**Product**
A gait trainer for children of about 4 to 11: an unpowered wheeled frame that holds a child upright while the child walks.

**Who needs it**
Therapy centres and special schools. They run a pool of frames, refit them from child to child, and repair them in their own workshops.

**Goals**
- The child steps freely, faces other people and can reach a table, so the frame is open in front.
- Support for seat, trunk, head and forearms, with restraint straps.
- Feet are kept from crossing.
- Heights are reset without tools.
- Forward lean is set steplessly with the child in place, up to at least 8°.

**Fit**
- Seat height: at least 450 to 560 mm above the floor.
- Forearm rests: at least 220 to 420 mm above the seat.

**Size and mass**
- Passes doors 800 mm clear, with the wheels in any position.
- No longer than 1,050 mm.
- At most 22 kg.

**Loads**
- Child up to 50 kg; 500 N on the seat.
- 250 N down on each forearm rest, and 100 N outward.
- With the frame held: 500 N back on the trunk support and 200 N back on the headrest.
- Restraint, pulling forward: 500 N at each hip, 250 N at each side of the chest, 500 N between the legs.

**Ground**
- Indoors and on paved yards.
- Stable facing down a 1 in 12 ramp, and on a cross-fall of 1 in 40 with 250 N on one forearm rest.
- Parking brakes hold on the ramp.

**Upkeep**
- Surfaces are wiped or washed between children.
- Wearing parts are changed with hand tools.
- Assessed to ISO 21856, with attention to finger traps.

**Volume and maker**
- 400 a year.
- The maker is a mobility-aid firm with general metalworking, finishing and assembly. Its suppliers cover castings, forgings, extrusions, plastics, rubber, wood, textiles, electronics and standard hardware.

# The design

**What the loads ask for**

The child's steps drive the frame, so it needs no motor, and every adjustment is a lock. Two cases size the structure. The first is 500 N back on the trunk support. With the pad's middle 1,000 mm above the floor and a hinge at 254 mm, that is 500 N × 0.746 m = 373 N m. The second is a child leaning on both forearm rests, which tries to tip the frame forward.

**One post behind the child**

The front must stay open, so the support comes from behind or from the sides. Two side posts would stand beside the arms and need two height locks set alike. I use one post behind the child.

A post on the rear cross member alone would be too soft. With 373 N m shared by two 205 mm lengths of 25 × 2 tube, the member twists about 1.4° and the pad moves about 20 mm. So an arch rises from the front legs to a crossbar 558 mm up, behind the post. A strut and two cheeks tie it to the cross member. The post is then held at its foot and again 250 mm higher.

**Wheels against doors and ramps**

Track is 480 mm and wheelbase 706 mm. With the rear castors turned outward, the corners of the brake pedals reach 128 mm from their swivels, so the width is 480 + 2 × 128 = 736 mm. A 550 mm track would need 806 mm and miss the door.

At full lean, with everything raised and the forearm rests in their rear holes, their load acts 122 mm behind the front wheels' contact line. It is 1,035 mm up, so a 1 in 12 ramp shifts it 86 mm. A wheelbase more than 36 mm shorter would leave the frame's own weight to hold it.

The castors are bought complete with 125 mm wheels: direction locks in front, brakes at the rear.

**Leaning with the child aboard**

An index pin would leave the post free while it is out. At full lean the seated child pulls with 500 N × 0.27 m = 135 N m, too much for a carer to hold while finding a hole. A screw locks itself. An M10 eye bolt hinges on the post's top collar and runs in a brass nut, turned by a 63 mm knob. Ten degrees takes 43.6 mm, or 29 turns.

The worst pad load gives 373 N m / 0.25 m = 1.5 kN, or 26 MPa on the thread's 58 mm². The nut sits in a swivelling barrel and the eye floats between its lugs, so weld errors don't bind the screw.

**A square post for seat and trunk**

Seat and trunk ride on one inner post, so raising the seat keeps the harness fitted. The inner post is 30 mm square with a 1.5 mm wall, in S355. A round one would swivel whenever its pin was drawn. Where it leaves the outer post, the trunk load gives 500 N × 475 mm / 1,470 mm³ = 162 MPa. Its index holes run crosswise, near the neutral axis.

The outer post is 50 × 2.5 tube. Two acetal liners guide the inner post. They and both aluminium carriers share one 30.4 mm square broach. An 8 mm ball lock pin sets each height in 25 mm steps, and a star knob takes up play.

The seat must go lower than the outer post's top, so a bent tube hangs it from its carrier, in front of the post. The seat ranges from 400 to 625 mm. At the bottom, 26 mm stays open under the carrier for fingers. The trunk carrier stops on a cross pin, so the same gap stays open over the hanger's end, where it would otherwise close on a finger.

**Trunk frame, head and forearms**

A rectangular spine carries a mid bar, and a hip bow and a hoop of 18 × 2 mm tube. The arm brackets climb the hoop's legs in 30 mm steps on 6 mm lock pins. A forearm rest in its foremost holes puts 250 N × 243 mm = 61 N m into a leg, or 168 MPa. Its 67 mm side offset and the pin holes bring that to about 193 MPa, against 355 for S355.

Each arm slides and turns on a bar in a slit knuckle with two M8 screws. That gives stepless width and angle from one clamp, but it needs a hex key. The headrest's 15 mm square aluminium stem sees 200 N × 159 mm / 562 mm³ = 57 MPa.

**Feet that must not cross**

A 25 mm bar runs forward between the legs. Beside each foot a slider runs 185 mm along a rod under the side rail, and a tether ties it to an ankle cuff. Peg holes in the rail let the whole guide be refitted 100 or 200 mm further back.

**Making 400 a year**

This volume doesn't repay dedicated tooling for the metal. Frame tubes are sawn, bent, coped and welded; lugs and cheeks are laser-cut; clamps and carriers are milled from 6061. Moulds are kept for the foam parts and for the ankle guides' clamp halves, at eight per frame. The halves are all alike, so one cavity serves. Steel parts are painted, and most aluminium is anodised.

**Straps**

There are no cables or hoses. The shoulder straps pass over the hoop and down to the mid bar. The chest belts loop round the bow, the hip straps through steel lugs, and the crotch strap through a lug under the seat. Webbing is 25 mm throughout, with seven identical buckles.

**Assembly and service**

1. Weld and paint the frame, then fit castors, ankle guides and tilt screw.
2. Build the post with its lower clamp, bolt it to the frame and join the eye bolt.
3. Add seat, trunk unit, headrest and arms, then thread the harness.

Castors, bushes, liners and pins come off with hand tools. Spare foams come glued to the part that unscrews: the seat on its hanger, the trunk, head and forearm pads on their plates, the grips on their arm tubes. Every buckle has at least one half sewn into its strap. The trunk and head covers peel off hook tape for washing; seat and forearm foams have a closed skin.

**Check against the brief**

*Fit and adjustment.* Seat height is met, 400 to 625 mm for 450 to 560. Forearm height is met, 196 to 471 mm above the seat for 220 to 420. With seat, trunk and arms all lowest, though, an arm turned well down meets the arch; this is not yet solved. Lean is met at 10° for 8°, stepless. Heights without tools: met, but the child's weight must be off the seat. Nothing enforces that, so safety against a drop is missed. The open front and separated feet are met (a 150 mm tether ends about 90 mm from the middle). Table reach isn't shown: a top at forearm height stops at the grips, 263 mm ahead of the chest belt, and is to be tried with the smallest child.

*Size and mass.* Width is met at 736 mm of 800. Length is met at 942 mm of 1,050 with castors and pedals turned outward. Mass is estimated at about 19 kg, over my 16.6 kg budget but under 22 kg; it is to be weighed.

*Seat, trunk and head.* The seat load is met: with 500 N at the seat's front edge, the S355 hanger sees 136 MPa of 355. The steel pan sees about 213 MPa where it leaves the hanger's end. That is close under the 235 MPa yield of S235, so the pan is S355, for 355 / 213 = 1.67 against yield. For trunk and headrest the inner post (162 of 355 MPa) and stem (57 of about 240) pass by the sums above; the welded frame is to be tested.

*Forearm rests.* In the rear holes, 250 N needs 29 N m at the knuckle; in the foremost, 48 N m. I estimate that two M6 screws at 7 N m would hold 30 to 40 N m and miss the foremost setting. The knuckle therefore has M8 screws at 20 N m, for about 30 N m × 20/7 × 6/8 = 64 N m. By that estimate both settings are met; the clamp is to be tested. The outward 100 N is missed. Only the pivot tube's weld stops the post from twisting, and 100 N sideways at a grip puts about 50 N m through it, for an estimated 280 MPa beside the bead.

*Restraint.* The chest pull is met: 250 N × 128 mm / 199 mm³ = 161 MPa in the mid bar. The crotch pull is met, at about 140 MPa in the lug and 149 MPa in the hanger. The bow takes the hip pull alone: 500 N × 139 mm / 363 mm³ = 191 MPa. In 14 × 2 tube it would see 349 MPa and rely on the hoop to share the load. With both hips pulled, the spine sees 1,000 N × 193 mm / 840 mm³ = 230 MPa below its carrier. All these parts are S355, good for 355 MPa. The trunk frame as a whole is to be tested under the hip pull.

*Ground.* The ramp is met; with the forearm rests 76 mm further forward, it takes the frame's own weight: about 187 N × 280 mm = 52 N m against 500 N × 38 mm = 19 N m. The cross-fall is met, but narrowly for a child who leans hard. With the castors turned inward, one rest's load lies 49 mm outside the wheels: 250 N × 49 mm = 12 N m against 187 N × 194 mm = 36 N m on the level. It tips at about 3.5°, against 1.4° asked. The brakes need about 56 N on the ramp. With the child's weight on the seat they should give about 160 N; to be tested. With it on the foremost rests at full lean they miss: the rear wheels carry only 33 N m / 0.706 m = 47 N. Paved yards aren't shown; the wheels are to be tried over slab edges.

*Upkeep and ISO 21856.* Cleaning is met. Hand-tool repair is met for castors, bushes, liners, pins and foams, but missed for sewn straps: the chest belts and hip straps are stitched round the steel, so replacing one means sewing. The tilt's brass nut misses too: the permanent thread-locker on its end nuts needs heat. The standard is to be tested. The open 8.2 mm index holes are a finger trap, and there the design misses. The ends of the carriers' stop pins, which stand out 5 mm, are the next to look at.

None of what follows is in the model below yet, and all of it holds up its release.

1. Lift pin: replace it with a sprung catch that the seat's load keeps shut, so that the child can't drop. Its shape, spring and release are to be worked out.
2. Pivot tube: gussets to the post, to be sized for the 50 N m.
3. Index holes and stop pins' ends: a cover that still lets the lock pins in, to be worked out.
4. Chest belts and hip straps: steel slides instead of stitches. Room for them is to be worked out: the hip strap is only 45 mm long, and on the chest belt a slide must clear the belt's tail and the child's ribs.
5. Front castors: brakes besides the direction locks, to be sourced.
6. Arms: a stop that keeps them off the arch, to be worked out.
7. Tilt screw: pinned end nuts instead of thread-locker, to be sized.

design.py (build123d, millimetres) builds the pieces and their assembly, and ends with product, the parts list, where each made piece names the folder of its shop programs. Its other words: bodies: what moves as one, the first standing still; joins: how the copies of a body hold; joints: a tree, each at 0 in the pose drawn; flexible: thin and springy; stops: copies that meet at the end of a range; loops: pins that close a linkage; couples: gears, screws, belts and cables; rolls: how it runs on the floor; order: each copy with the way it comes from, and how far; show: about six seconds of the product at work; along: threaded on before the wire is fixed; slings: cloth or cord fast to two bodies; carries: the load of its use; yearly: how many are made in a year; spec: the ratings, loads, sizes and flows of such a product; drives: what moves each axis; tools: tool points with their payload. Part 1 of 3:

FILE: design.py
"""Child's gait trainer: tube frame on four castors, tilting rear post, saddle, trunk support, headrest and forearm supports.

The child walks toward -y. The origin lies on the floor between the front swivel axes.
Of a pair, copy 1 is at -x and copy 2 at +x.
"""
import math
from collections import namedtuple

from build123d import *


SIDES = (-1, 1)
UP, DOWN = (Align.CENTER, Align.CENTER, Align.MIN), (Align.CENTER, Align.CENTER, Align.MAX)
X, Y, Z = Vector(1, 0, 0), Vector(0, 1, 0), Vector(0, 0, 1)
CLEAR = {5: 5.5, 6: 6.6, 8: 9}  # clearance holes, ISO 273 medium
PITCH = {4: 0.7, 5: 0.8, 6: 1, 8: 1.25, 10: 1.5, 12: 1.75}
LEAD_IN = 0.5
STEP, OVERRUN = 25, 1  # pitch of the index holes; the stops stand a little past the end holes

# Ball lock pins with T handles hold saddle, trunk and arms
LockPin = namedtuple("LockPin", "d grip tip shoulder seat handle")
LIFT_PIN, TRUNK_PIN = (LockPin(8, grip, 8, 12, 2.5, (40, 15, 15)) for grip in (60, 50))
ARM_PIN = LockPin(6, 30, 7, 10, 2, (32, 12, 13))
PIN_PLAY, PIN_END_PLAY = 0.2, 0.5

# Castors: 125 x 32 wheels; M12 x 25 stems at the rear, plain 16 x 40 stems in front
WHEEL_D, WHEEL_W, RIM_D, HUB_W, AXLE_D = 125, 32, 90, 36, 8
CASTOR_H, TRAIL, CAP_D, CAP_H, STEM_M, STEM_L = 152, 46, 52, 12, 12, 25
PLAIN_STEM_D, PLAIN_STEM_L, STEM_PLAY, STEM_SCREW_Z = 16, 40, 0.1, 30  # a cross screw holds each front stem with its lock straight ahead
AXLE_Z = WHEEL_D / 2 - CASTOR_H
FORK_TOP, FORK_W = -CAP_H - 0.3, 54
FORK_ROWS = [(FORK_TOP, -26, 26, 52, 25), (-24, -27, 31, 55, 24), (-39, -18, 40, 56, 16), (-57, 4, 47, 55, 10), (-74, 24, 54, 54, 7), (AXLE_Z, 35, 57, 53, 6)]  # z, front, back, width, corner
FORK_GROOVE, FORK_GROOVE_W, FORK_GROOVE_DEPTH = ((12, -36), (38, -76)), 7, 1.5
KING_D, KING_L = 12, 9
SWIVELS = (22, 32, -28, -25)  # where each wheel trails, from +x
LOCK_Y, LOCK_D, LOCK_TRAVEL = 31, 5, 6
PEDAL_AT, PEDAL_W, PEDAL_TRAVEL = (66, -21), 28, 12
FORK_KNOBS = [(36, 0, 7), (12, -27, 6)]  # x, y, radius

# Frame
TUBE_D, FRAME_WALL, TUBE_WALL = 25, 1.5, 2
TRACK, WHEELBASE, RAIL_Z, RAIL_END = 480, 706, 210, 728
ARCH_Y, ARCH_Z, ARCH_SLOPE, ARCH_R = 620, 558, 22, 100
CROSS_Y, CROSS_MID_Y, CROSS_KINKS, CROSS_R = 671, 637, (135, 65), 60
COPE_LAND = 6  # a coped end stops this far short of the other tube's axis
INSERT_D, INSERT_FLANGE, INSERT_SPIGOT, INSERT_L = 28, 3, 21.5, 42
LEG_Z = CASTOR_H + INSERT_FLANGE
BOSS_D, BOSS_HOLE, BOSS_PLAY, BOSS_TAP, BOSS_DRILL = 22, 16, 0.1, 28, 40
BOSS_H = RAIL_Z - TUBE_D / 2 - CASTOR_H
SEAT_W, SEAT_L, SEAT_T, SEAT_Y = 70, 54, 7.94, 640  # 5/16 in plate
SEAT_SCREW_X, SEAT_SCREW_Y = 25, 656
STRUT_TOP, CHEEK_T, CHEEK_R, CHEEK_FOOT, CHEEK_FOOT_R = 482, 3.42, 21, 440, 9  # strut and cheeks tie the arch to the cross member, behind the post
LUG_PLATE = 4.76  # 3/16 in plate

# Post
POST_Y, POST_D, POST_WALL, POST_FOOT, POST_TOP = 560, 50, 2.5, 238, 522  # the wall carries the pivot tube
PIVOT_BACK, PIVOT_Z, PIVOT_D, PIVOT_OD, BUSH_OD, BUSH_L, BUSH_FLANGE = 29, 254, 10, 18, 12, 10, 1
PIVOT_Y = POST_Y + PIVOT_BACK
COLLAR_D, COLLAR_WALL, COLLAR_H = 59, 4.2, 36
COLLAR_Z, COLLAR_SCREWS = POST_TOP - COLLAR_H / 2, (X, -Y)
CLAMP_PAD_D, CLAMP_PAD_L, CLAMP_PAD_HOLE = 14, 6, 14.5  # the lift knob presses it on the inner post, as brake and clamp
LINER_OD, LINER_MOUTH, LINER_FLANGE_D, LINER_FLANGE, TOP_LINER_L, LOW_LINER_L = 44.7, 36, 56, 3, 42, 68
SLEEVE_Z, SLEEVE_H, SLEEVE_LOW_D, SLEEVE_TOP_D, SLEEVE_BORE, PIN_Z = 375, 70, 58, 63, 50.6, 387
SLEEVE_SCREW_Z, LINER_SCREW_HOLE, PIN_PASSAGE = 425, 4.2, 8.5
INNER_W, INNER_WALL, INNER_R, INNER_FOOT, INNER_TOP = 30, 1.5, 3, 322, 1028  # square, so that it can't swivel
INNER_BORE, INNER_BORE_R = 30.4, 2  # liners and carriers bear on the inner post's flats and clear its corners
STOP_DISC_D, STOP_DISC_FLATS, STOP_DISC_T, VENT_D = 42, 37, 2.66, 8  # the flats pass the pivot tube
LIFT, LIFT_STOP_D, LIFT_STOP_L, FINGER_GAP = (-175, 50), 6, 40, 26  # the gap stays open under both carriers
LOW_LINER_Z = INNER_FOOT + LIFT[1] + OVERRUN
LIFT_LANDING = POST_TOP + LINER_FLANGE - LIFT[0] + OVERRUN
LIFT_STOP_Z = LIFT_LANDING + LIFT_STOP_D / 2

# Tilt: a knob turns a captive nut on an eye bolt; the thread locks itself, so the post never hangs free
TILT = 10  # at every height the troughs stay behind the front wheels, and the saddle above the separator
EYE_M, EYE_D, EYE_W, EYE_BOLT_L, EYE_Y = 10, 20, 12, 160, 603  # DIN 444
EYE_SPAN, EYE_LUG_R, EYE_LUG_ROOT = 30, 11, 30  # the eye floats between its lugs, which takes up the frame's errors
EYE_LUG_ROOM = 5  # the cheeks are cut back round the lugs
BARREL_Y, BARREL_D, BARREL_L, BARREL_FLATS, BARREL_WAIST, BARREL_PLAY = 642, 28, 36, 20, 24, 0.3
JOURNAL_D, JOURNAL_PLAY, TILT_NUT_NOSE, TILT_NUT_THREAD, TILT_NUT_BORE, TILT_FLANGE_D, TILT_FLANGE_L = 16, 0.05, 3.5, 25, 10.5, 22, 13
CIRCLIP_GROOVE_D, CIRCLIP_GROOVE_W, CIRCLIP_T, CIRCLIP_PLAY = 15.2, 1.1, 1, 0.2  # DIN 471
TILT_KNOB_D, TILT_KNOB_H, TILT_KNOB_HUB, TILT_KNOB_HUB_H, SET_SCREW_Z, SET_SCREW_L = 63, 42, 28, 21, 10, 6
DOME_NUT_THREAD = 12  # DIN 1587 M10

# Lower clamp and leg separator
CLAMP_W, CLAMP_H, CLAMP_ROUND, CLAMP_TAIL_H = 70, 40, 6, 14
CLAMP_Z = RAIL_Z + TUBE_D / 2 + SEAT_T
NOSE_Y, NOSE_W, CLAMP_FULL_Y, CLAMP_BACK_Y = 447, 34, 520, 616
WINDOW_W, WINDOW_FRONT, WINDOW_BACK, WINDOW_R = POST_D + 2 * BUSH_FLANGE + 0.4, 511, 607, 9
STRUT_NOTCH = 31
SEPARATOR_TIP, SEPARATOR_DEPTH, SEPARATOR_SCREW = -12, 50, 28
SEPARATOR_Z = CLAMP_Z + CLAMP_H / 2
TUBE_BORE = 25.4  # takes a coated 25 mm tube

# Saddle
CARRIER_W, CARRIER_H = 42, 36
CARRIER_Z = LIFT_LANDING + FINGER_GAP
HANGER_AHEAD, HANGER_R, HANGER_END_Y = 48, 60, 360
HANGER_Y = POST_Y - HANGER_AHEAD
SADDLE_Y, SADDLE_Z, SADDLE_H, SADDLE_ROUND = 380, 541, 34, 18
SADDLE_CORNERS = [(42, -77, 34), (80, 25, 60), (58, 80, 34)]  # x, y, radius
PAN_T, PAN_INSET = 2.66, 6
SLING_LUG_Y, SLING_LUG_W, SLING_LUG_DROP, SLING_LUG_BAR = 450, 44, 31, 6
HANGER_Z = SADDLE_Z - PAN_T - TUBE_D / 2

# Trunk support
TRUNK = (-125, 0)
TRUNK_CARRIER_Z, TRUNK_CARRIER_H, TRUNK_CARRIER_BACK, TRUNK_NECK_W, TRUNK_BOLTS = 949, 50, 26, 24, (11, 39)
TRUNK_CARRIER_W = TRUNK_PIN.grip - PIN_END_PLAY
TRUNK_PIN_Z = TRUNK_CARRIER_Z + TRUNK_CARRIER_H / 2
PLUG_HEAD, PLUG_DEPTH = 4, 13
TRUNK_LANDING = TRUNK_CARRIER_Z + TRUNK[0] - OVERRUN
TRUNK_STOP_Z = TRUNK_LANDING - LIFT_STOP_D / 2
HANGER_TOP = TRUNK_LANDING - FINGER_GAP - PLUG_HEAD
STOP_BOLT_Z = TRUNK_CARRIER_Z + TRUNK_CARRIER_H + OVERRUN + 5.8
HOOP_X, HOOP_Y, HOOP_TOP, HOOP_FOOT, HOOP_D, HOOP_WALL, HOOP_R = 176, 477, 1172, 749, 18, 2, 42
SOCKET_D, SOCKET_WALL, SOCKET_H, SOCKET_SCREW_Z = 24, 2.7, 40, 837
SCREW_BOSS_D, SCREW_BOSS_L, HOOP_SCREW_HOLE = 12, 5.5, 6
BAR_D, BAR_WALL, BAR_LAND, MID_BAR_Z, MID_BAR_HOLE = 14, 2, 3.5, 933, 14.29  # 9/16 in drill
BOW_D, BOW_X, BOW_Z, BOW_TOP, BOW_R = 18, 143, 776, 941, 30
LUG_X, LUG_W, LUG_T, LUG_R, LUG_L, LUG_END, LUG_DROP = 100, 20, 3, 1, 32, 9, 20  # they steady the back plate
BELT_LUG_IN, BELT_LUG_OUT, BELT_LUG_FOOT, BELT_LUG_BAR = 135, 158, 733, 8
SPINE_W, SPINE_T, SPINE_WALL, SPINE_R, HOOP_LAND, SPINE_SCREWS, SPINE_ACCESS = 30, 20, 1.5, 3, 5.5, (845, 895, 1045, 1095), 10.5
SHEET, CLINCH_HOLE, POCKET_D, POCKET_DEPTH = 1.9, 6.4, 12, 7
CLOTH, COVER_WRAP = 1, 11  # the covers wrap round the backs of their plates
SPINE_FRONT, SPINE_BACK = HOOP_Y - SPINE_T / 2, HOOP_Y + SPINE_T / 2
PLATE_Y = SPINE_FRONT - CLOTH  # rear face of the back plate
PAD_T, PAD_ROUND, PAD_X, PAD_Z = 30, 12, 126, 950
PAD_CORNERS = [(40, 790, 30), (85, 734, 25), (139, 734, 22), (139, 792, 30), (PAD_X, 815, 30), (PAD_X, 1098, 50), (183, 1170, 20), (135, 1215, 30), (82, 1156, 30)]  # x, z, radius

# Headrest
HEAD = (-100, 0)
HEAD_SOCKET_D, HEAD_SOCKET_BORE, HEAD_SOCKET_H, HEAD_SOCKET_TOP, HEAD_KNOB_Z = 28, 15.3, 60, 1188, 1158
HEAD_SOCKET_R = 0.5  # stem and bore are square, so that the headrest can't turn
HEAD_STEM_W, HEAD_STEM_FOOT, HEAD_STEM_TOP = 15, 1119, 1378
ROLL_PIN_D, ROLL_PIN_L, STEM_PIN_L = 3, 24, 20
HEAD_STEM_Y = HOOP_Y + (SPINE_T + HEAD_SOCKET_D) / 2
HEAD_PINS = (HEAD_SOCKET_TOP - HEAD_SOCKET_H - ROLL_PIN_D / 2, HEAD_SOCKET_TOP - HEAD[0] + ROLL_PIN_D / 2)
HEAD_Z, HEAD_T, HEAD_ROUND, HEAD_FLAT, HEAD_BEND_R, HEAD_WING = 1347, 38, 14, 48, 80, 38
HEAD_CORNERS = [(96, -60, 40), (126, 25, 60), (110, 60, 22)]  # x, z, radius
HEAD_PLATE_T, HEAD_PLATE_WING, HEAD_PLATE_H, HEAD_SCREWS, HEAD_OPENING = 3.04, 6, 80, (-18, 18), (80, 52)

# Forearm supports
ARM_HEIGHT, ARM_STEP, ARM_REACH, ARM_ANGLE = (-90, 60), 30, (210, 243), 30  # a wider reach would tip it sideways on a slope of 3.5 degrees
ARM_XS, ARM_Y, ARM_Z = (-227, ARM_REACH[1]), 425, 935
BRACKET_H, BRACKET_BACK, BRACKET_SCREW_Y, HOOP_BORE, LOBE_R, SLIT = 36, 36, 28, 18.2, 18, 1.5  # the knobs pass behind the chest belts' loops
BRACKET_W, BRACKET_Z = ARM_PIN.grip - PIN_END_PLAY, 941
SOCKET_TOP = BRACKET_Z + ARM_HEIGHT[0] - OVERRUN
SOCKET_FOOT = SOCKET_TOP - SOCKET_H
ARM_PIN_Z = BRACKET_Z + BRACKET_H / 2
ARM_STOP_Z = BRACKET_Z + BRACKET_H + ARM_HEIGHT[1] + OVERRUN + ROLL_PIN_D / 2
ARM_BAR_L, ARM_BAR_BORE, ARM_BAR_FLAT = 100, 25.2, 8.3
KNUCKLE_W, KNUCKLE_NOSE, KNUCKLE_BACK, KNUCKLE_EAR, KNUCKLE_DROP, KNUCKLE_TOP = 32, 56, 21, 15, 33, 21
KNUCKLE_SCREWS = [(s * 8, -24) for s in SIDES]  # x, z; tightened to 20 N m
ARM_TUBE_START, ARM_BOLT = 18, 34  # ahead of the arm bar's axis
ARM_BOLT_WELL = 12  # the bolt's head bears on the tube, and draws it down in its bore
GRIP_Y, GRIP_Z, GRIP_D, GRIP_H, GRIP_TUBE_L, GRIP_ROUND, GRIP_SPLAY = 85, 889, 36, 226, 214, 10, 3.5
TROUGH_Y, TROUGH_Z, TROUGH_L, TROUGH_T, TROUGH_FLAT, TROUGH_R, TROUGH_FLARE, TROUGH_ROUND = 310, 972, 150, 14, 16, 37, 10, 5
TROUGH_RIM = [(-75, 38, 14), (-25, 46, 80), (42, 80, 30), (75, 74, 16)]  # y, height, radius
TRAY_RIM = [(-64, 4, 2), (-24, 9, 80), (44, 43, 24), (68, 39, 12)]  # y, height up the wall, radius
TRAY_EYE, TRAY_EYE_D = (30, 24), 5  # y, height up the wall
TRAY_PITCH, TRAY_SHIFTS, TROUGH_POCKET = 38, 2, 3  # for a short forearm the trough is refitted one or two holes nearer the grip
TRAY_SCREWS = [s * TRAY_PITCH for s in SIDES]
TRAY_BRACKET_W, TRAY_BRACKET_T, TRAY_BRACKET_FOOT = 35, 16, 21

# Ankle guides
GUIDE_YS, GUIDE_L, ROD_Z, ROD_D = (140, 375), 30, 170, 10
GUIDE_WALL, GUIDE_GAP, GUIDE_BOLT_Z, GUIDE_BOLT_PITCH, ROD_WEB, DRAFT = 3.5, 0.4, 186, 15, 2, 1
PEG_D, PEG_L, PEG_HOLE = 5, 2.5, 5.3  # keeps a clamp from sliding or turning on the rail
GUIDE_SHIFTS = (0, 100, 200)  # for a longer push-off a guide is refitted this far back
SLIDER_T, SLIDER_BORE, SLIDER_SLOT_Z, SLIDER_BAR, SLIDER_YS = 20, 10.5, -12, 5, (300, 248)
CUFF_W, CUFF_T, CUFF_R, CUFF_DROP, CUFF_Z, TETHER_SLIDE_Z = 40, 4, 25, 12, -62, -45

# Harness: 25 mm webbing and buckles. Every strap ends in a bar-tacked loop, or is threaded through a plug or a slide and drawn up by its tail
WEB_W, WEB_T, WEB_SLOT, LOOP_R = 25, 1.5, 6.35, 3.4
LAP = WEB_T + 0.1
BUCKLE_W, BUCKLE_H, BUCKLE_SOCKET, BUCKLE_PLUG, BUCKLE_BAR, BUCKLE_SLOT, BUCKLE_WALL, BUCKLE_MOUTH = 31, 8, 31, 18, 3.2, 3.5, 1.4, 6
BUCKLE_SPAN = BUCKLE_SOCKET + BUCKLE_PLUG - BUCKLE_BAR
BELT_Y, BELT_Z, SIDE_BUCKLE_X = 330, MID_BAR_Z - LUG_DROP, 78
SEAM, BELT_TAIL, HIP_TAIL_X, SHOULDER_TAIL, CROTCH_TAIL, SLIDE_BACK, SLIDE_L = 40, 75, 102, 100, 60, 15, 26
SHOULDER_X, SHOULDER_W, SHOULDER_T, SHOULDER_END, SHOULDER_BACK_END = 47, 62, 4, 866, 1120
HANG_X, HANG_Z, HANG_SLANT, HANG_L, HANG_TAIL = 68, 815, 12, 55, 70
HIP_X, HIP_Z, HIP_R, HIP_BUCKLE_Y = 142, BOW_Z - LUG_DROP, 24, 409
BAND_W, BAND_T, SLING_T, SLING_TOP_W, SLING_TIP_W, SLING_TIP_Z, SLING_WAIST_Z = 46, 2.5, 2, 236, 44, 568, 708
BAND_TOP = HIP_Z + WEB_W / 2
BINDING_W, BINDING_T, BINDING_END = 8, 1, 6

# Standard parts
BUTTON = {4: (7.6, 2.2, 2.5), 5: (9.5, 2.75, 3), 6: (10.5, 3.3, 4)}  # ISO 7380: head, height, key
CAP = {6: (10, 5), 8: (13, 6)}  # ISO 4762: head, key
NUT = {5: (8, 4.7, 6.2), 6: (10, 5.2, 7), 8: (13, 6.8, 9.2), 10: (16, 8.4, 11.4)}  # ISO 7040: flats, hexagon, height
KNOB_D, KNOB_H, KNOB_HUB, KNOB_HUB_H = 32, 21, 12, 10  # DIN 6336
SHORT_KNOB_STUD, KNOB_STUD, LONG_KNOB_STUD = 10, 16, 30


def aim(at, way, x=None):
    """A place whose z points along way."""
    return Plane(at, x_dir=x, z_dir=way).location


def polar(r, angle):
    return Vector(r * math.cos(math.radians(angle)), r * math.sin(math.radians(angle)))


def rounded(corners, mirrored=False):
    """An outline through corners (x, y, radius); mirrored adds the half at -x."""
    if mirrored:
        corners = [*corners, *((-x, y, r) for x, y, r in reversed(corners))]
    with BuildSketch(mode=Mode.PRIVATE) as outline:
        with BuildLine():
            Polyline([c[:2] for c in corners], close=True)
        make_face()
        for x, y, r in corners:
            if r:
                fillet(outline.vertices().sort_by_distance((x, y, 0))[0], r)
    return outline.sketch


def runs(rollers, aside=0):
    """The straights of a strip laid round rollers (x, y, radius): + turns left, - turns right, 0 is an end."""
    found = []
    for (x0, y0, r0), (x1, y1, r1) in zip(rollers, rollers[1:]):
        heading = math.atan2(y1 - y0, x1 - x0) - math.asin((r1 - r0) / math.hypot(x1 - x0, y1 - y0))
        left = Vector(-math.sin(heading), math.cos(heading))
        found.append((Vector(x0, y0) + left * (aside - r0), Vector(x1, y1) + left * (aside - r1)))
    return found


def strip(rollers, thickness):
    """The edge view of a strip of that thickness."""
    faces = [runs(rollers, s * thickness / 2) for s in SIDES]
    with BuildSketch(mode=Mode.PRIVATE) as view:
        with BuildLine():
            for straights in faces:
                for a, b in straights:
                    Line(a, b)
                for (a, b), (c, _) in zip(straights, straights[1:]):
                    TangentArc(b, c, tangent=b - a)
            Line(faces[0][0][0], faces[1][0][0])
            Line(faces[0][-1][1], faces[1][-1][1])
        make_face()
    return view.sketch


def both_ways(half):
    """A symmetric strip from its half at +x."""
    return [*((-x, y, r) for x, y, r in reversed(half)), *half]


def channel(flat, radius, angle, leg, depth=0):
    """Rollers of a strip with a flat middle at that depth and both sides turned up by angle."""
    tip = Vector(flat, depth + radius) + polar(radius, angle - 90) + polar(leg, angle)
    return both_ways([(flat, depth + radius, radius), (tip.X, tip.Y, 0)])


def buckle_loop(at, heading, hand, tail=12):
    """Rollers of webbing that reaches a buckle's bar at that point, passes round it and lies back on itself."""
    along, across, ease = polar(1, heading), polar(hand, heading + 90), 6
    steps = [(0, LOOP_R, LOOP_R), (-3, 2 * LOOP_R - ease, ease), (-17, LAP + ease, -ease), (-17 - tail, LAP, 0)]
    return [(*tuple(Vector(at) + along * u + across * v)[:2], hand * r) for u, v, r in steps]


def wide_loop(at, heading, hand, r, tail):
    """The same round a tube or lug, on that radius. The plies meet five radii back."""
    along, across, ease = polar(1, heading), polar(hand, heading + 90), 6
    steps = [(0, r, r), (-5 * r, LAP + ease, -ease), (-5 * r - tail, LAP, 0)]
    return [(*tuple(Vector(at) + along * u + across * v)[:2], hand * turn) for u, v, turn in steps]


def backwards(rollers):
    return [(x, y, -r) for x, y, r in reversed(rollers)]


def taut(first, last):
    """Start, end and heading of the straight between two rollers."""
    a, b = runs([first, last])[0]
    return a, b, math.degrees(math.atan2(b.Y - a.Y, b.X - a.X))


def sewn_ring(rollers, short=6):
    """Webbing round rollers that all turn left; its ends lap between the last and the first, and stop that short of them."""
    a, b, heading = taut(rollers[-1], rollers[0])
    end = polar(short, heading) + polar(LAP * (1 - short / (b - a).length), heading + 90)
    return [(*tuple(a + end)[:2], 0), *rollers, (*tuple(b - end)[:2], 0)]


def webbing(curve):
    with BuildPart(mode=Mode.PRIVATE) as strap:
        extrude(strip(curve, WEB_T), WEB_W / 2, both=True)
    return strap.part


def square(side, corner):
    with BuildSketch(mode=Mode.PRIVATE) as section:
        RectangleRounded(side, side, corner)
    return section.sketch


def bent_tube(corners, radius, d, wall):
    with BuildPart(mode=Mode.PRIVATE) as tube:
        with BuildLine() as path:
            FilletPolyline(corners, radius=radius)
        with BuildSketch(Plane(corners[0], z_dir=Vector(corners[1]) - Vector(corners[0]))):
            Circle(d / 2)
            Circle(d / 2 - wall, mode=Mode.SUBTRACT)
        sweep(path=path.wire())
    return tube.part


def ring(d, wall):
    with BuildSketch(mode=Mode.PRIVATE) as section:
        Circle(d / 2)
        Circle(d / 2 - wall, mode=Mode.SUBTRACT)
    return section.sketch


def drill(at, way, d, depth):
    """A hole that starts at a point and runs along way."""
    with Locations(aim(at, way)):
        Cylinder(d / 2, depth, align=UP, mode=Mode.SUBTRACT)


def drill_through(at, way, d):
    with Locations(aim(at, way)):
        Hole(d / 2)


def lead_ins(part, *diameters):
    """The rims of the upright bores and shanks of these diameters, at both ends of a piece."""
    rims = part.edges().filter_by(GeomType.CIRCLE).group_by(Axis.Z)
    return [e for e in rims[0] + rims[-1] if any(abs(2 * e.radius - d) < 0.01 for d in diameters)]


# ---------------------------------------------------------------- frame

KNEE_Z = ARCH_Z - ARCH_Y * math.tan(math.radians(ARCH_SLOPE))
ARCH_HALF = [(TRACK / 2, ARCH_Y, ARCH_Z - LEG_Z), (TRACK / 2, 0, KNEE_Z - LEG_Z), (TRACK / 2, 0, 0)]
ARCH_PATH = [*((-x, y, z) for x, y, z in reversed(ARCH_HALF)), *ARCH_HALF]
CROSS_HALF = [(CROSS_KINKS[1], CROSS_MID_Y - CROSS_Y, 0), (CROSS_KINKS[0], 0, 0), (TRACK / 2 - COPE_LAND, 0, 0)]
CROSS_PATH = [*((-x, y, z) for x, y, z in reversed(CROSS_HALF)), *CROSS_HALF]
PEG_YS = [y + shift for y in GUIDE_YS for shift in GUIDE_SHIFTS]


def make_arch():
    with BuildPart() as arch:
        add(bent_tube(ARCH_PATH, ARCH_R, TUBE_D, FRAME_WALL))
        for s in SIDES:
            drill((s * TRACK / 2, 0, STEM_SCREW_Z - INSERT_FLANGE), Y, 6.2, TUBE_D)
    return arch.part


def make_side_rail():
    with BuildPart() as rail:
        extrude(Plane(Y * COPE_LAND, z_dir=Y) * ring(TUBE_D, FRAME_WALL), RAIL_END - COPE_LAND)
        drill_through((0, 0, 0), Z, TUBE_D)  # coped to the leg
        drill_through((0, WHEELBASE, 0), Z, BOSS_HOLE)
        for y in PEG_YS:
            drill_through((0, y, 0), X, PEG_HOLE)
    return rail.part


def make_cross_member():
    with BuildPart() as member:
        add(bent_tube(CROSS_PATH, CROSS_R, TUBE_D, TUBE_WALL))
        for s in SIDES:
            drill_through((s * TRACK / 2, 0, 0), Y, TUBE_D)  # coped to the rails
    return member.part


def make_leg_insert():
    with BuildPart() as insert:
        Cylinder(INSERT_D / 2, INSERT_FLANGE, align=UP)
        Cylinder(INSERT_SPIGOT / 2, INSERT_L, align=UP)
        Hole(PLAIN_STEM_D / 2)  # H7 for the castor's stem
        chamfer(lead_ins(insert, INSERT_D, INSERT_SPIGOT, PLAIN_STEM_D), LEAD_IN)
        drill((0, 0, STEM_SCREW_Z), Y, 6.2, TUBE_D)  # drilled with the leg, square to the frame
    return insert.part


def make_castor_boss():
    with BuildPart() as boss:
        Cylinder(BOSS_D / 2, BOSS_H, align=UP)
        Cylinder((BOSS_HOLE - BOSS_PLAY) / 2, BOSS_H + TUBE_D + LEAD_IN, align=UP)
        chamfer(lead_ins(boss, BOSS_D, BOSS_HOLE - BOSS_PLAY), LEAD_IN)
        drill((0, 0, 0), Z, STEM_M, BOSS_TAP)  # M12 for the castor's stem
        drill((0, 0, 0), Z, 10.2, BOSS_DRILL)
    return boss.part


SEAT_HOLES = [(s * SEAT_SCREW_X, SEAT_SCREW_Y - SEAT_Y) for s in SIDES]


def make_clamp_seat():
    with BuildPart() as seat:
        with BuildSketch():
            RectangleRounded(SEAT_W, SEAT_L, 8)
        extrude(amount=SEAT_T)
        with Locations(*SEAT_HOLES):
            Hole(8 / 2)  # M8
    return seat.part


def make_strut():
    with BuildPart() as strut:
        extrude(ring(TUBE_D, FRAME_WALL), STRUT_TOP - CLAMP_Z)
    return strut.part


def make_tilt_cheek():
    """From the strut's side up to the arch; its origin is the barrel's axis, its x the trainer's y."""
    arch = Vector(ARCH_Y - BARREL_Y, ARCH_Z - COLLAR_Z)
    with BuildPart() as cheek:
        with BuildSketch():
            Circle(CHEEK_R)
            with Locations(arch):
                Circle(TUBE_D / 2 + 3)
            with Locations((CROSS_MID_Y - BARREL_Y, CHEEK_FOOT - COLLAR_Z)):
                Circle(CHEEK_FOOT_R)
            make_hull()
            with Locations(arch):
                Circle(TUBE_D / 2, mode=Mode.SUBTRACT)
            with Locations((EYE_Y - BARREL_Y, 0)):
                Circle(EYE_LUG_R + EYE_LUG_ROOM, mode=Mode.SUBTRACT)
            with Locations(arch - arch.normalized() * COPE_LAND):
                Rectangle(4 * CHEEK_R, 4 * CHEEK_R, rotation=math.degrees(math.atan2(arch.Y, arch.X)), align=(Align.MIN, Align.CENTER), mode=Mode.SUBTRACT)
        extrude(amount=CHEEK_T)
        Hole((BARREL_D + BARREL_PLAY) / 2)
    return cheek.part


# ---------------------------------------------------------------- tilt; nut, bolt and knob lie along their own z, which points to the rear

PIVOT, EYE, BARREL = Vector(0, PIVOT_Y, PIVOT_Z), Vector(0, EYE_Y, COLLAR_Z), Vector(0, BARREL_Y, COLLAR_Z)
TILT_TRAVEL = (PIVOT + (EYE - PIVOT).rotate(Axis.X, TILT) - BARREL).length - (EYE - BARREL).length
DOME_NUT_Y = EYE_Y + EYE_BOLT_L - DOME_NUT_THREAD
TILT_NUT_FRONT, TILT_NUT_BACK = -BARREL_FLATS / 2 - TILT_NUT_NOSE, round(DOME_NUT_Y - TILT_TRAVEL - BARREL_Y, 1)
TILT_KNOB_Z, GROOVE_Z = BARREL_FLATS / 2 + TILT_FLANGE_L, -BARREL_FLATS / 2 - CIRCLIP_PLAY - CIRCLIP_T
EYE_LUG_REACH = EYE_Y - POST_Y - math.sqrt((COLLAR_D / 2) ** 2 - (EYE_SPAN / 2 - LUG_PLATE) ** 2)


def make_eye_lug():
    """About the eye's axis, its x the trainer's y."""
    with BuildPart() as lug:
        extrude(rounded([(-EYE_LUG_REACH, -EYE_LUG_ROOT / 2, 0), (EYE_LUG_R, 1 - EYE_LUG_R, 9), (EYE_LUG_R, EYE_LUG_R - 1, 9), (-EYE_LUG_REACH, EYE_LUG_ROOT / 2, 0)]), LUG_PLATE)
        Hole((PIVOT_D + 0.1) / 2)
    return lug.part


def make_tilt_barrel():
    """Swivels in the cheeks; the nut's flange and circlip bear on its flats."""
    with BuildPart() as barrel:
        Cylinder(BARREL_D / 2, BARREL_L)
        chamfer(lead_ins(barrel, BARREL_D), LEAD_IN)
        with Locations(*((0, s * (BARREL_FLATS + BARREL_D) / 2, 0) for s in SIDES)):
            Box(2 * BARREL_D, BARREL_D, BARREL_WAIST, mode=Mode.SUBTRACT)
        drill_through((0, 0, 0), Y, JOURNAL_D)  # H7
    return barrel.part


def make_tilt_nut():
    """About the barrel's axis. Thread and journal are greased."""
    journal = JOURNAL_D - JOURNAL_PLAY
    with BuildPart() as nut:
        with Locations((0, 0, TILT_NUT_FRONT)):
            Cylinder(journal / 2, TILT_NUT_BACK - TILT_NUT_FRONT, align=UP)
        chamfer(lead_ins(nut, journal), LEAD_IN)
        with Locations((0, 0, BARREL_FLATS / 2)):
            Cylinder(TILT_FLANGE_D / 2, TILT_FLANGE_L, align=UP)
        extrude(Plane.XY.offset(GROOVE_Z) * ring(TILT_FLANGE_D, (TILT_FLANGE_D - CIRCLIP_GROOVE_D) / 2), CIRCLIP_GROOVE_W, mode=Mode.SUBTRACT)
        Hole(EYE_M / 2)  # M10
        drill((0, 0, TILT_NUT_FRONT + TILT_NUT_THREAD), Z, TILT_NUT_BORE, EYE_BOLT_L)
    return nut.part


# ---------------------------------------------------------------- castors, bought

def make_front_castor_cap():
    with BuildPart() as cap:
        with BuildSketch():
            Circle(CAP_D / 2)
            with Locations((0, LOCK_Y)):
                Circle(9)
            make_hull()
        extrude(amount=-CAP_H)
        fillet(cap.edges().group_by(Axis.Z)[-1], 5)
        add(king_pin())
        Cylinder((PLAIN_STEM_D - STEM_PLAY) / 2, PLAIN_STEM_L, align=UP)
        chamfer(cap.edges().sort_by(Axis.Z)[-1], 1)
        drill_through((0, 0, STEM_SCREW_Z), Y, 6)  # M6, in line with the lock
        drill_through((0, LOCK_Y, 0), Z, LOCK_D + 0.1)
    return cap.part


def make_rear_castor_cap():
    with BuildPart() as cap:
        with BuildSketch():
            RegularPolygon(11, 6, major_radius=False)
        extrude(amount=-CAP_H)
        with Locations((0, 0, -CAP_H)):
            Cone(CAP_D / 2 - 2, CAP_D / 2 - 6, CAP_H / 2, align=UP)
        add(king_pin())
        Cylinder(STEM_M / 2, STEM_L, align=UP)
        chamfer(cap.edges().sort_by(Axis.Z)[-1], 1)
    return cap.part


def king_pin(play=0):
    """Its head holds the fork."""
    with BuildPart(mode=Mode.PRIVATE) as pin:
        Cylinder(KING_D / 2 + play, CAP_H + KING_L, align=DOWN)
        with Locations((0, 0, -CAP_H - KING_L + play)):
            Cylinder(KING_D / 2 + 4 + play, 3 + 2 * play, align=DOWN)
    return pin.part


def make_swivel_lock_pin():
    with BuildPart() as pin:
        with Locations((0, 0, -CAP_H)):
            Cylinder(LOCK_D / 2, CAP_H + LOCK_TRAVEL, align=UP)
        with Locations((0, 0, LOCK_TRAVEL)):
            Cylinder(3.5, 8, align=UP)
        with Locations((0, 0, LOCK_TRAVEL + 10)):
            Sphere(5.5)
    return pin.part


def castor_fork(tail):
    """Head and legs; the wheel trails toward +x. tail is what the head carries over the wheel."""
    axle = aim((TRAIL, 0, AXLE_Z), Y)
    with BuildPart(mode=Mode.PRIVATE) as fork:
        for z, front, back, width, corner in FORK_ROWS:
            with BuildSketch(Plane.XY.offset(z)):
                with Locations(((front + back) / 2, 0)):
                    RectangleRounded(back - front, width, corner)
        loft()
        for s in SIDES:  # a groove runs down each leg
            with BuildSketch(Plane.XZ.offset(s * (FORK_W / 2 - FORK_GROOVE_DEPTH))):
                SlotCenterPoint((Vector(FORK_GROOVE[0]) + Vector(FORK_GROOVE[1])) / 2, FORK_GROOVE[1], FORK_GROOVE_W)
            extrude(amount=s * FORK_W, mode=Mode.SUBTRACT)
        with BuildPart() as eye:
            with Locations(axle):
                Cylinder(12, FORK_W + 2)
            fillet(eye.edges().filter_by(GeomType.CIRCLE), 2)
        add(tail)
        with Locations(axle):
            Cylinder(WHEEL_D / 2 + 3, HUB_W, mode=Mode.SUBTRACT)
            Cylinder(AXLE_D / 2, HUB_W + 2)
        for s in SIDES:  # the axle's sunk heads
            with BuildSketch(Plane((TRAIL, s * (FORK_W / 2 + 1), AXLE_Z), z_dir=Y * s)):
                Circle(8)
                Circle(6.5, mode=Mode.SUBTRACT)
                RegularPolygon(2.5, 6, major_radius=False)
            extrude(amount=-3, mode=Mode.SUBTRACT)
        add(king_pin(0.1), mode=Mode.SUBTRACT)
    return fork.part


def make_front_castor_fork():
    with BuildPart() as tail:
        with BuildSketch(Plane.XY.offset(FORK_TOP - 0.2)):
            SlotCenterPoint((LOCK_Y - 5, 0), (LOCK_Y, 0), 16)
        extrude(amount=-14)
    with BuildPart() as fork:
        add(castor_fork(tail.part))
        drill((LOCK_Y, 0, 0), -Z, LOCK_D + 0.2, CAP_H + LOCK_TRAVEL + 2)
    return fork.part


def make_rear_castor_fork():
    px, pz = PEDAL_AT
    with BuildPart() as hood:
        extrude(Plane.XZ * rounded([(14, -40, 0), (px + 9, -40, 0), (px + 9, FORK_TOP - 0.2, 8), (14, FORK_TOP - 0.2, 0)]), PEDAL_W / 2 + 5, both=True)
    with BuildPart() as fork:
        add(castor_fork(hood.part))
        with Locations((px - 14, 0, pz - 4)):  # room for the pedal, whose heel rests on the floor of it
            Box(40, PEDAL_W + 0.4, 20, align=(Align.MIN, Align.CENTER, Align.MIN), mode=Mode.SUBTRACT)
        with Locations((px - 6, 0, pz)):
            Box(40, PEDAL_W + 0.4, 30, align=(Align.MIN, Align.CENTER, Align.CENTER), mode=Mode.SUBTRACT)
        with Locations(aim((px, 0, pz), Y)):
            Cylinder(2, PEDAL_W + 4)
        for x, y, r in FORK_KNOBS:  # drag screw and anti-reverse knob, drawn fast
            with Locations((x, y, FORK_TOP - 1)):
                Cylinder(6, 10, align=DOWN)
                Cylinder(3, 3 * r, align=UP)
                with Locations((0, 0, 3 * r + 3)):
                    Sphere(r)
    return fork.part


def make_brake_pedal():
    """About its hinge. Pressed, the shoe lies on the tread."""
    shoe = (Vector(TRAIL, AXLE_Z) + polar(WHEEL_D / 2 + 4, 60) - Vector(PEDAL_AT)).rotate(Axis.Z, PEDAL_TRAVEL)
    with BuildPart() as pedal:
        extrude(Plane.XZ * rounded([(-12, -4, 0), (8, -4, 3), (20, -15, 0), (28, -11, 0), (28, -1, 6), (12, 6, 10), (-12, 4, 2)]), PEDAL_W / 2, both=True)
        extrude(Plane.XZ * rounded([(24, -9, 0), (42, -20, 8), (60, -17, 1.5), (60, -12, 1.5), (44, -14, 8), (24, 2, 0)]), PEDAL_W / 2 + 7, both=True)
        with Locations(aim((shoe.X, 0, shoe.Y), Y)):
            Cylinder(4, PEDAL_W - 4)
        drill_through((0, 0, 0), Y, 4.1)
    return pedal.part


def make_castor_hub():
    with BuildPart() as hub:
        extrude(ring(RIM_D, 4), WHEEL_W / 2 - 2, both=True)
        Cylinder(14, HUB_W - 0.4)  # holds two sealed 608 bearings
        with BuildSketch():
            with PolarLocations(RIM_D / 4 + 2, 5):
                with GridLocations(1, 8, 1, 2):
                    Rectangle(RIM_D / 2 - 10, 3)
        extrude(amount=WHEEL_W / 2 - 4, both=True)
        Hole(AXLE_D / 2 + 0.05)
    return hub.part


def make_castor_tyre():
    with BuildPart() as tyre:
        with BuildSketch(Plane.XZ):
            add(rounded([(RIM_D / 2, -WHEEL_W / 2, 1.5), (WHEEL_D / 2, -WHEEL_W / 2, 11), (WHEEL_D / 2, WHEEL_W / 2, 11), (RIM_D / 2, WHEEL_W / 2, 1.5)]))
            with Locations(*((WHEEL_D / 2, s * 6.5) for s in SIDES)):
                Circle(1, mode=Mode.SUBTRACT)  # tread grooves
        revolve(axis=Axis.Z)
    return tyre.part


# ---------------------------------------------------------------- lower clamp and post

CLAMP_CORNERS = [(x, y - POST_Y, r) for x, y, r in [(NOSE_W / 2, NOSE_Y, 7), (CLAMP_W / 2, CLAMP_FULL_Y, 80), (CLAMP_W / 2, SEAT_Y + SEAT_L / 2, 8)]]


def make_lower_clamp():
    with BuildPart() as clamp:
        extrude(rounded(CLAMP_CORNERS, mirrored=True), CLAMP_H)
        fillet(clamp.edges().group_by(Axis.Z)[-1], CLAMP_ROUND)
        with Locations((0, CLAMP_BACK_Y - POST_Y, CLAMP_TAIL_H)):
            Box(2 * CLAMP_W, 2 * SEAT_L, CLAMP_H, align=(Align.CENTER, Align.MIN, Align.MIN), mode=Mode.SUBTRACT)
        extrude(clamp_window(), CLAMP_H, mode=Mode.SUBTRACT)
        with BuildSketch():  # the tail straddles the strut
            with Locations((0, CROSS_MID_Y + SEAT_L / 2 - POST_Y)):
                SlotCenterToCenter(SEAT_L, STRUT_NOTCH, rotation=90)
        extrude(amount=CLAMP_H, mode=Mode.SUBTRACT)
        drill_through((0, PIVOT_BACK, PIVOT_Z - CLAMP_Z), X, PIVOT_D + 0.1)
        drill((0, NOSE_Y - POST_Y, CLAMP_H / 2), Y, TUBE_BORE, SEPARATOR_DEPTH)
        drill_through((0, NOSE_Y + SEPARATOR_SCREW - POST_Y, 0), Z, 6)  # M6 above the separator
        drill((0, NOSE_Y + SEPARATOR_SCREW - POST_Y, 0), Z, CLEAR[6], CLAMP_H / 2)
        for s in SIDES:
            drill_through((s * SEAT_SCREW_X, SEAT_SCREW_Y - POST_Y, 0), Z, CLEAR[8])
    return clamp.part


def clamp_window():
    with BuildSketch(mode=Mode.PRIVATE) as window:
        with Locations((0, (WINDOW_FRONT + WINDOW_BACK) / 2 - POST_Y)):
            RectangleRounded(WINDOW_W, WINDOW_BACK - WINDOW_FRONT, WINDOW_R)
    return window.sketch


SEPARATOR_L = NOSE_Y + SEPARATOR_DEPTH - SEPARATOR_TIP


def make_separator():
    with BuildPart() as bar:
        extrude(ring(TUBE_D, TUBE_WALL), SEPARATOR_L)
        drill_through((0, 0, SEPARATOR_DEPTH - SEPARATOR_SCREW), X, CLEAR[6])
    return bar.part


def make_outer_post():
    """Open at its foot, where the inner post comes out."""
    with BuildPart() as post:
        extrude(ring(POST_D, POST_WALL), POST_TOP - POST_FOOT)
        drill_through((0, PIVOT_BACK, PIVOT_Z - POST_FOOT), X, PIVOT_OD)  # notch for the pivot tube
        drill_through((0, 0, PIN_Z - POST_FOOT), X, LIFT_PIN.d + PIN_PLAY)
        for way in COLLAR_SCREWS:
            drill((0, 0, COLLAR_Z - POST_FOOT), way, LINER_SCREW_HOLE, POST_D)
        drill((0, 0, COLLAR_Z - POST_FOOT), -X, CLEAR[6], POST_D)
        drill((0, 0, SLEEVE_SCREW_Z - POST_FOOT), Y, LINER_SCREW_HOLE, POST_D)
    return post.part


def make_pivot_tube():
    with BuildPart() as tube:
        Cylinder(PIVOT_OD / 2, POST_D)
        chamfer(lead_ins(tube, PIVOT_OD), LEAD_IN)
        Hole(BUSH_OD / 2)  # H7 for the bushes
    return tube.part


def make_top_collar():
    with BuildPart() as collar:
        extrude(ring(COLLAR_D, COLLAR_WALL), -COLLAR_H)
        for way in COLLAR_SCREWS:
            drill((0, 0, COLLAR_Z - POST_TOP), way, 4, COLLAR_D)  # M4
        drill((0, 0, COLLAR_Z - POST_TOP), -X, 6, COLLAR_D)  # M6 for the lift knob
    return collar.part


def liner_room(foot):
    """The square bore, and the cone that leads the inner post in from below."""
    with BuildPart(mode=Mode.PRIVATE) as room:
        with Locations((0, 0, foot)):
            Cone(LINER_MOUTH / 2, INNER_W / 2, (LINER_MOUTH - INNER_W) / 2, align=UP)
        extrude(Plane.XY.offset(foot) * square(INNER_BORE, INNER_BORE_R), 2 * LOW_LINER_L)
    return room.part


def make_top_liner():
    with BuildPart() as liner:
        Cylinder(LINER_FLANGE_D / 2, LINER_FLANGE, align=UP)
        Cylinder(LINER_OD / 2, TOP_LINER_L, align=DOWN)
        chamfer(lead_ins(liner, LINER_FLANGE_D, LINER_OD), LEAD_IN)
        add(liner_room(-TOP_LINER_L), mode=Mode.SUBTRACT)
        for way in COLLAR_SCREWS:
            drill((0, 0, COLLAR_Z - POST_TOP), way, LINER_SCREW_HOLE, POST_D)
        drill((0, 0, COLLAR_Z - POST_TOP), -X, CLAMP_PAD_HOLE, POST_D)
    return liner.part


def make_clamp_pad():
    with BuildPart() as pad:
        Cylinder(CLAMP_PAD_D / 2, CLAMP_PAD_L, align=UP)
    return pad.part


def make_lower_liner():
    with BuildPart() as liner:
        Cylinder(LINER_OD / 2, LOW_LINER_L, align=UP)
        chamfer(lead_ins(liner, LINER_OD), LEAD_IN)
        add(liner_room(0), mode=Mode.SUBTRACT)
        drill_through((0, 0, PIN_Z - LOW_LINER_Z), X, PIN_PASSAGE)
        drill((0, 0, SLEEVE_SCREW_Z - LOW_LINER_Z), Y, LINER_SCREW_HOLE, POST_D)
    return liner.part


def sleeve_radius(z):
    return (SLEEVE_LOW_D + (SLEEVE_TOP_D - SLEEVE_LOW_D) * (z - SLEEVE_Z) / SLEEVE_H) / 2


def make_pin_sleeve():
    with BuildPart() as sleeve:
        Cone(SLEEVE_LOW_D / 2, SLEEVE_TOP_D / 2, SLEEVE_H, align=UP)
        Hole(SLEEVE_BORE / 2)
        chamfer(lead_ins(sleeve, SLEEVE_LOW_D, SLEEVE_TOP_D, SLEEVE_BORE), LEAD_IN)
        drill_through((0, 0, PIN_Z - SLEEVE_Z), X, PIN_PASSAGE)
        drill((0, 0, SLEEVE_SCREW_Z - SLEEVE_Z), Y, 4, SLEEVE_TOP_D)  # M4
    return sleeve.part


INDEX_HOLES = [*(PIN_Z - lift for lift in range(LIFT[0], LIFT[1] + 1, STEP)), *(TRUNK_PIN_Z + drop for drop in range(TRUNK[0], TRUNK[1] + 1, STEP))]
CARRIER_BOLT_Z = CARRIER_Z + CARRIER_H / 2


def make_inner_post():
    """All holes run across, where the child's weight bends it least."""
    with BuildPart() as post:
        with BuildSketch():
            add(square(INNER_W, INNER_R))
            offset(amount=-INNER_WALL, mode=Mode.SUBTRACT)
        extrude(amount=INNER_TOP - INNER_FOOT)
        for z in (LIFT_STOP_Z, TRUNK_STOP_Z):
            drill_through((0, 0, z - INNER_FOOT), X, LIFT_STOP_D)
        for z in (CARRIER_BOLT_Z, STOP_BOLT_Z):
            drill_through((0, 0, z - INNER_FOOT), X, 6.2)
        for z in INDEX_HOLES:
            drill_through((0, 0, z - INNER_FOOT), X, LIFT_PIN.d + PIN_PLAY)
    return post.part


def make_stop_disc():
    with BuildPart() as disc:
        with BuildSketch():
            Circle(STOP_DISC_D / 2)
            Rectangle(2 * STOP_DISC_D, STOP_DISC_FLATS, mode=Mode.INTERSECT)
        extrude(amount=STOP_DISC_T)
        Hole(VENT_D / 2)
    return disc.part


# ---------------------------------------------------------------- saddle

HANGER_PATH = [(0, 0, HANGER_TOP - HANGER_Z), (0, 0, 0), (0, HANGER_END_Y - HANGER_Y, 0)]


def saddle_carrier_outline():
    return rounded([(CARRIER_W / 2, -HANGER_AHEAD - 19, 14), (CARRIER_W / 2, CARRIER_W / 2, 10)], mirrored=True)


def make_saddle_carrier():
    with BuildPart() as carrier:
        extrude(saddle_carrier_outline(), CARRIER_H)
        extrude(square(INNER_BORE, INNER_BORE_R), CARRIER_H, mode=Mode.SUBTRACT)
        drill_through((0, -HANGER_AHEAD, 0), Z, TUBE_BORE)
        chamfer(carrier.edges().filter_by(Plane.XY), LEAD_IN)
        for y in (0, -HANGER_AHEAD):
            drill_through((0, y, CARRIER_H / 2), X, 6.2)
    return carrier.part


def make_saddle_hanger():
    with BuildPart() as hanger:
        add(bent_tube(HANGER_PATH, HANGER_R, TUBE_D, TUBE_WALL))
        drill_through((0, 0, CARRIER_BOLT_Z - HANGER_Z), X, 6.2)
    return hanger.part


def make_saddle_pan():
    with BuildPart() as pan:
        with BuildSketch():
            add(rounded(SADDLE_CORNERS, mirrored=True))
            offset(amount=-PAN_INSET)
        extrude(amount=PAN_T)
    return pan.part


def make_sling_lug():
    """Under the hanger, about its axis."""
    half = SLING_LUG_W / 2
    with BuildPart() as lug:
        with BuildSketch():
            add(rounded([(half, -SLING_LUG_DROP, 5), (half, -TUBE_D / 2, 6), (half - 6, -COPE_LAND, 2)], mirrored=True))
            Circle(TUBE_D / 2, mode=Mode.SUBTRACT)
            with Locations((0, SLING_LUG_BAR + WEB_SLOT / 2 - SLING_LUG_DROP)):
                SlotCenterToCenter(WEB_W, WEB_SLOT, mode=Mode.SUBTRACT)
        extrude(amount=LUG_PLATE)
    return lug.part


def make_saddle():
    """Integral-skin polyurethane, which is wiped clean."""
    with BuildPart() as saddle:
        extrude(rounded(SADDLE_CORNERS, mirrored=True), SADDLE_H)
        fillet(saddle.edges().group_by(Axis.Z)[-1], SADDLE_ROUND)
    return saddle.part


# ---------------------------------------------------------------- trunk support

FORK_FRONT, FORK_SLOT = SPINE_FRONT + 1 - POST_Y, SPINE_W + 0.4
HOOP_PATH = [(-HOOP_X, HOOP_FOOT - HOOP_TOP, 0), (-HOOP_X, 0, 0), (HOOP_X, 0, 0), (HOOP_X, HOOP_FOOT - HOOP_TOP, 0)]
BOW_PATH = [(-BOW_X, BOW_TOP - BOW_Z, 0), (-BOW_X, 0, 0), (BOW_X, 0, 0), (BOW_X, BOW_TOP - BOW_Z, 0)]
ARM_HOLES = [ARM_PIN_Z + rise for rise in range(ARM_HEIGHT[0], ARM_HEIGHT[1] + 1, ARM_STEP)]
LUGS = [(s * LUG_X, z - LUG_DROP) for z in (MID_BAR_Z, BOW_Z) for s in SIDES]
PLATE_NUTS = [*((0, z) for z in SPINE_SCREWS), *LUGS]


def trunk_carrier_outline():
    neck, wide, fork = TRUNK_NECK_W / 2, TRUNK_CARRIER_W / 2, CARRIER_W / 2
    return rounded([(fork, FORK_FRONT, 2), (fork, FORK_FRONT + 26, 8), (neck, FORK_FRONT + 36, 10), (neck, -28, 10), (wide, -15, 14), (wide, TRUNK_CARRIER_BACK, 16)], mirrored=True)

def make_trunk_carrier():
    middle = TRUNK_CARRIER_H / 2
    with BuildPart() as carrier:
        extrude(trunk_carrier_outline(), TRUNK_CARRIER_H)
        extrude(square(INNER_BORE, INNER_BORE_R), TRUNK_CARRIER_H, mode=Mode.SUBTRACT)
        chamfer(carrier.edges().filter_by(Plane.XY), LEAD_IN)
        with Locations((0, SPINE_BACK - POST_Y, 0)):  # straddles the spine
            Box(FORK_SLOT, SPINE_T, TRUNK_CARRIER_H, align=(Align.CENTER, Align.MAX, Align.MIN), mode=Mode.SUBTRACT)
        for z in TRUNK_BOLTS:
            drill_through((0, HOOP_Y - POST_Y, z), X, 6.2)
        drill_through((0, 0, middle), X, TRUNK_PIN.d + PIN_PLAY)
        drill((0, 0, middle), Y, 6, TRUNK_CARRIER_BACK)  # M6
    return carrier.part


def make_spine():
    """About the hip bow's axis."""
    with BuildPart() as spine:
        with BuildSketch(Plane.XY.offset(BAR_LAND)):
            RectangleRounded(SPINE_W, SPINE_T, SPINE_R)
            offset(amount=-SPINE_WALL, mode=Mode.SUBTRACT)
        extrude(amount=HOOP_TOP - HOOP_LAND - BOW_Z - BAR_LAND)
        drill_through((0, 0, 0), X, BOW_D)
        drill_through((0, 0, HOOP_TOP - BOW_Z), X, HOOP_D)
        drill_through((0, 0, MID_BAR_Z - BOW_Z), X, MID_BAR_HOLE)
        for z in TRUNK_BOLTS:
            drill_through((0, 0, TRUNK_CARRIER_Z + z - BOW_Z), X, 6.2)
        for z in SPINE_SCREWS:
            drill_through((0, 0, z - BOW_Z), Y, CLEAR[5])
            drill((0, 0, z - BOW_Z), Y, SPINE_ACCESS, SPINE_T)  # the screw's head passes to the front wall
    return spine.part


MID_BAR_END = BOW_X - BAR_LAND


def make_mid_bar():
    with BuildPart() as bar:
        extrude(Plane.YZ * ring(BAR_D, BAR_WALL), MID_BAR_END, both=True)
        for s in SIDES:
            drill_through((s * BOW_X, 0, 0), Z, BOW_D)  # coped to the bow
    return bar.part


def make_hip_bow():
    return bent_tube(BOW_PATH, BOW_R, BOW_D, BAR_WALL)


def make_hoop_socket():
    with BuildPart() as socket:
        extrude(ring(SOCKET_D, SOCKET_WALL), SOCKET_H)
        drill((0, 0, SOCKET_SCREW_Z - SOCKET_FOOT), X, CLEAR[5], SOCKET_D)
    return socket.part


def make_screw_boss():
    with BuildPart() as boss:
        Cylinder(SCREW_BOSS_D / 2, SCREW_BOSS_L, align=UP)
        Hole(5 / 2)  # M5
    return boss.part


def make_belt_lug():
    """On the bow's corner, about the middle of the bow's foot. It carries a hoop socket, and the hip strap passes through its slot."""
    socket, top, foot = HOOP_X - SOCKET_D / 2, SOCKET_TOP - 2 - BOW_Z, BELT_LUG_FOOT - BOW_Z
    with BuildPart() as lug:
        with BuildSketch():
            add(rounded([(BELT_LUG_IN, foot, 5), (BELT_LUG_OUT, foot, 5), (BELT_LUG_OUT, 5, 10), (socket, SOCKET_FOOT - BOW_Z - 5, 10), (socket, top, 0), (BELT_LUG_IN, top, 0)]))
            with Locations((0, -BOW_D / 2)):
                RectangleRounded(2 * BOW_X + BOW_D, 4 * top, BOW_R + BOW_D / 2, align=(Align.CENTER, Align.MIN), mode=Mode.SUBTRACT)
            with Locations((BELT_LUG_OUT - BELT_LUG_BAR - WEB_SLOT / 2, HIP_Z - BOW_Z)):
                SlotCenterToCenter(WEB_W, WEB_SLOT, rotation=90, mode=Mode.SUBTRACT)
        extrude(amount=LUG_PLATE)
    return lug.part


def make_plate_lug():
    """About its hole."""
    with BuildPart() as lug:
        with BuildSketch(Plane.XY.offset(-LUG_END)):
            RectangleRounded(LUG_W, LUG_T, LUG_R)
        extrude(amount=LUG_L)
        drill_through((0, 0, 0), Y, CLEAR[6])
    return lug.part


def make_bow_lug():
    """A plate lug that ends under the hip bow, ground to its curve."""
    plate = make_plate_lug()
    with BuildPart() as lug:
        add(plate)
        with Locations((0, 0, LUG_DROP - BAR_LAND)):
            Box(2 * LUG_W, 2 * LUG_T, LUG_L, align=UP, mode=Mode.SUBTRACT)
        drill_through((0, (SPINE_T - LUG_T) / 2, LUG_DROP), X, BOW_D)
    return lug.part


def make_hoop():
    with BuildPart() as hoop:
        add(bent_tube(HOOP_PATH, HOOP_R, HOOP_D, HOOP_WALL))
        for s in SIDES:
            drill((s * HOOP_X, SOCKET_SCREW_Z - HOOP_TOP, 0), X * s, HOOP_SCREW_HOLE, HOOP_D)
            drill_through((s * HOOP_X, ARM_STOP_Z - HOOP_TOP, 0), Z, ROLL_PIN_D)
        for z in ARM_HOLES:
            drill_through((0, z - HOOP_TOP, 0), X, ARM_PIN.d + PIN_PLAY)
        drill_through((0, 0, 0), Z, CLEAR[5])
    return hoop.part


def pad_outline(grown=0):
    outline = rounded([(x, z - PAD_Z, r) for x, z, r in PAD_CORNERS], mirrored=True)
    with BuildSketch(mode=Mode.PRIVATE) as view:
        add(outline)
        if grown:
            offset(amount=grown)
    return view.sketch


def make_back_plate():
    with BuildPart() as plate:
        extrude(pad_outline(), SHEET)
        with Locations(*((x, z - PAD_Z) for x, z in PLATE_NUTS)):
            Hole(CLINCH_HOLE / 2)
    return plate.part


def pad_body(grown, back):
    """From that far behind the plate's front face."""
    with BuildPart(mode=Mode.PRIVATE) as body:
        extrude(Plane.XY.offset(-back) * pad_outline(grown), PAD_T + back + grown)
        fillet(body.edges().group_by(Axis.Z)[-1], PAD_ROUND + grown)
    return body.part


def make_trunk_pad():
    with BuildPart() as pad:
        add(pad_body(0, 0))
        for x, z in PLATE_NUTS:
            drill((x, z - PAD_Z, 0), Z, POCKET_D, POCKET_DEPTH)
    return pad.part


def make_trunk_cover():
    with BuildPart() as cover:
        add(pad_body(CLOTH, SHEET + CLOTH))
        fillet(cover.edges().group_by(Axis.Z)[0], CLOTH / 2)
        add(pad_body(0, SHEET), mode=Mode.SUBTRACT)
        extrude(pad_outline(-COVER_WRAP), -PAD_T, mode=Mode.SUBTRACT)
    return cover.part


# ---------------------------------------------------------------- headrest

def head_curve(depth, leg):
    """Seen from above, at that depth before the head plate's rear face; +y is toward the child."""
    return channel(HEAD_FLAT, HEAD_BEND_R - depth, HEAD_WING, leg, depth)


def make_head_socket():
    with BuildPart() as socket:
        Cylinder(HEAD_SOCKET_D / 2, HEAD_SOCKET_H, align=DOWN)
        extrude(square(HEAD_SOCKET_BORE, HEAD_SOCKET_R), -HEAD_SOCKET_H, mode=Mode.SUBTRACT)
        chamfer([*socket.edges().group_by(Axis.Z)[-1], *lead_ins(socket, HEAD_SOCKET_D)[:1]], LEAD_IN)
        drill((0, 0, HEAD_KNOB_Z - HEAD_SOCKET_TOP), Y, 6, HEAD_SOCKET_D)  # M6 for the knob
        drill((0, 0, HOOP_TOP - HEAD_SOCKET_TOP), -Y, 5, HEAD_SOCKET_D)  # M5 for the hoop's screw
    return socket.part


def make_head_stem():
    with BuildPart() as stem:
        Box(HEAD_STEM_W, HEAD_STEM_W, HEAD_STEM_TOP - HEAD_STEM_FOOT, align=UP)
        for z in HEAD_PINS:
            drill_through((0, 0, z - HEAD_STEM_FOOT), X, ROLL_PIN_D)
        for z in HEAD_SCREWS:
            drill_through((0, 0, HEAD_Z + z - HEAD_STEM_FOOT), Y, CLEAR[5])
    return stem.part


def make_head_plate():
    with BuildPart() as plate:
        extrude(strip(head_curve(HEAD_PLATE_T / 2, HEAD_PLATE_WING), HEAD_PLATE_T), HEAD_PLATE_H / 2, both=True)
        for z in HEAD_SCREWS:
            drill_through((0, 0, z), Y, CLINCH_HOLE)
    return plate.part
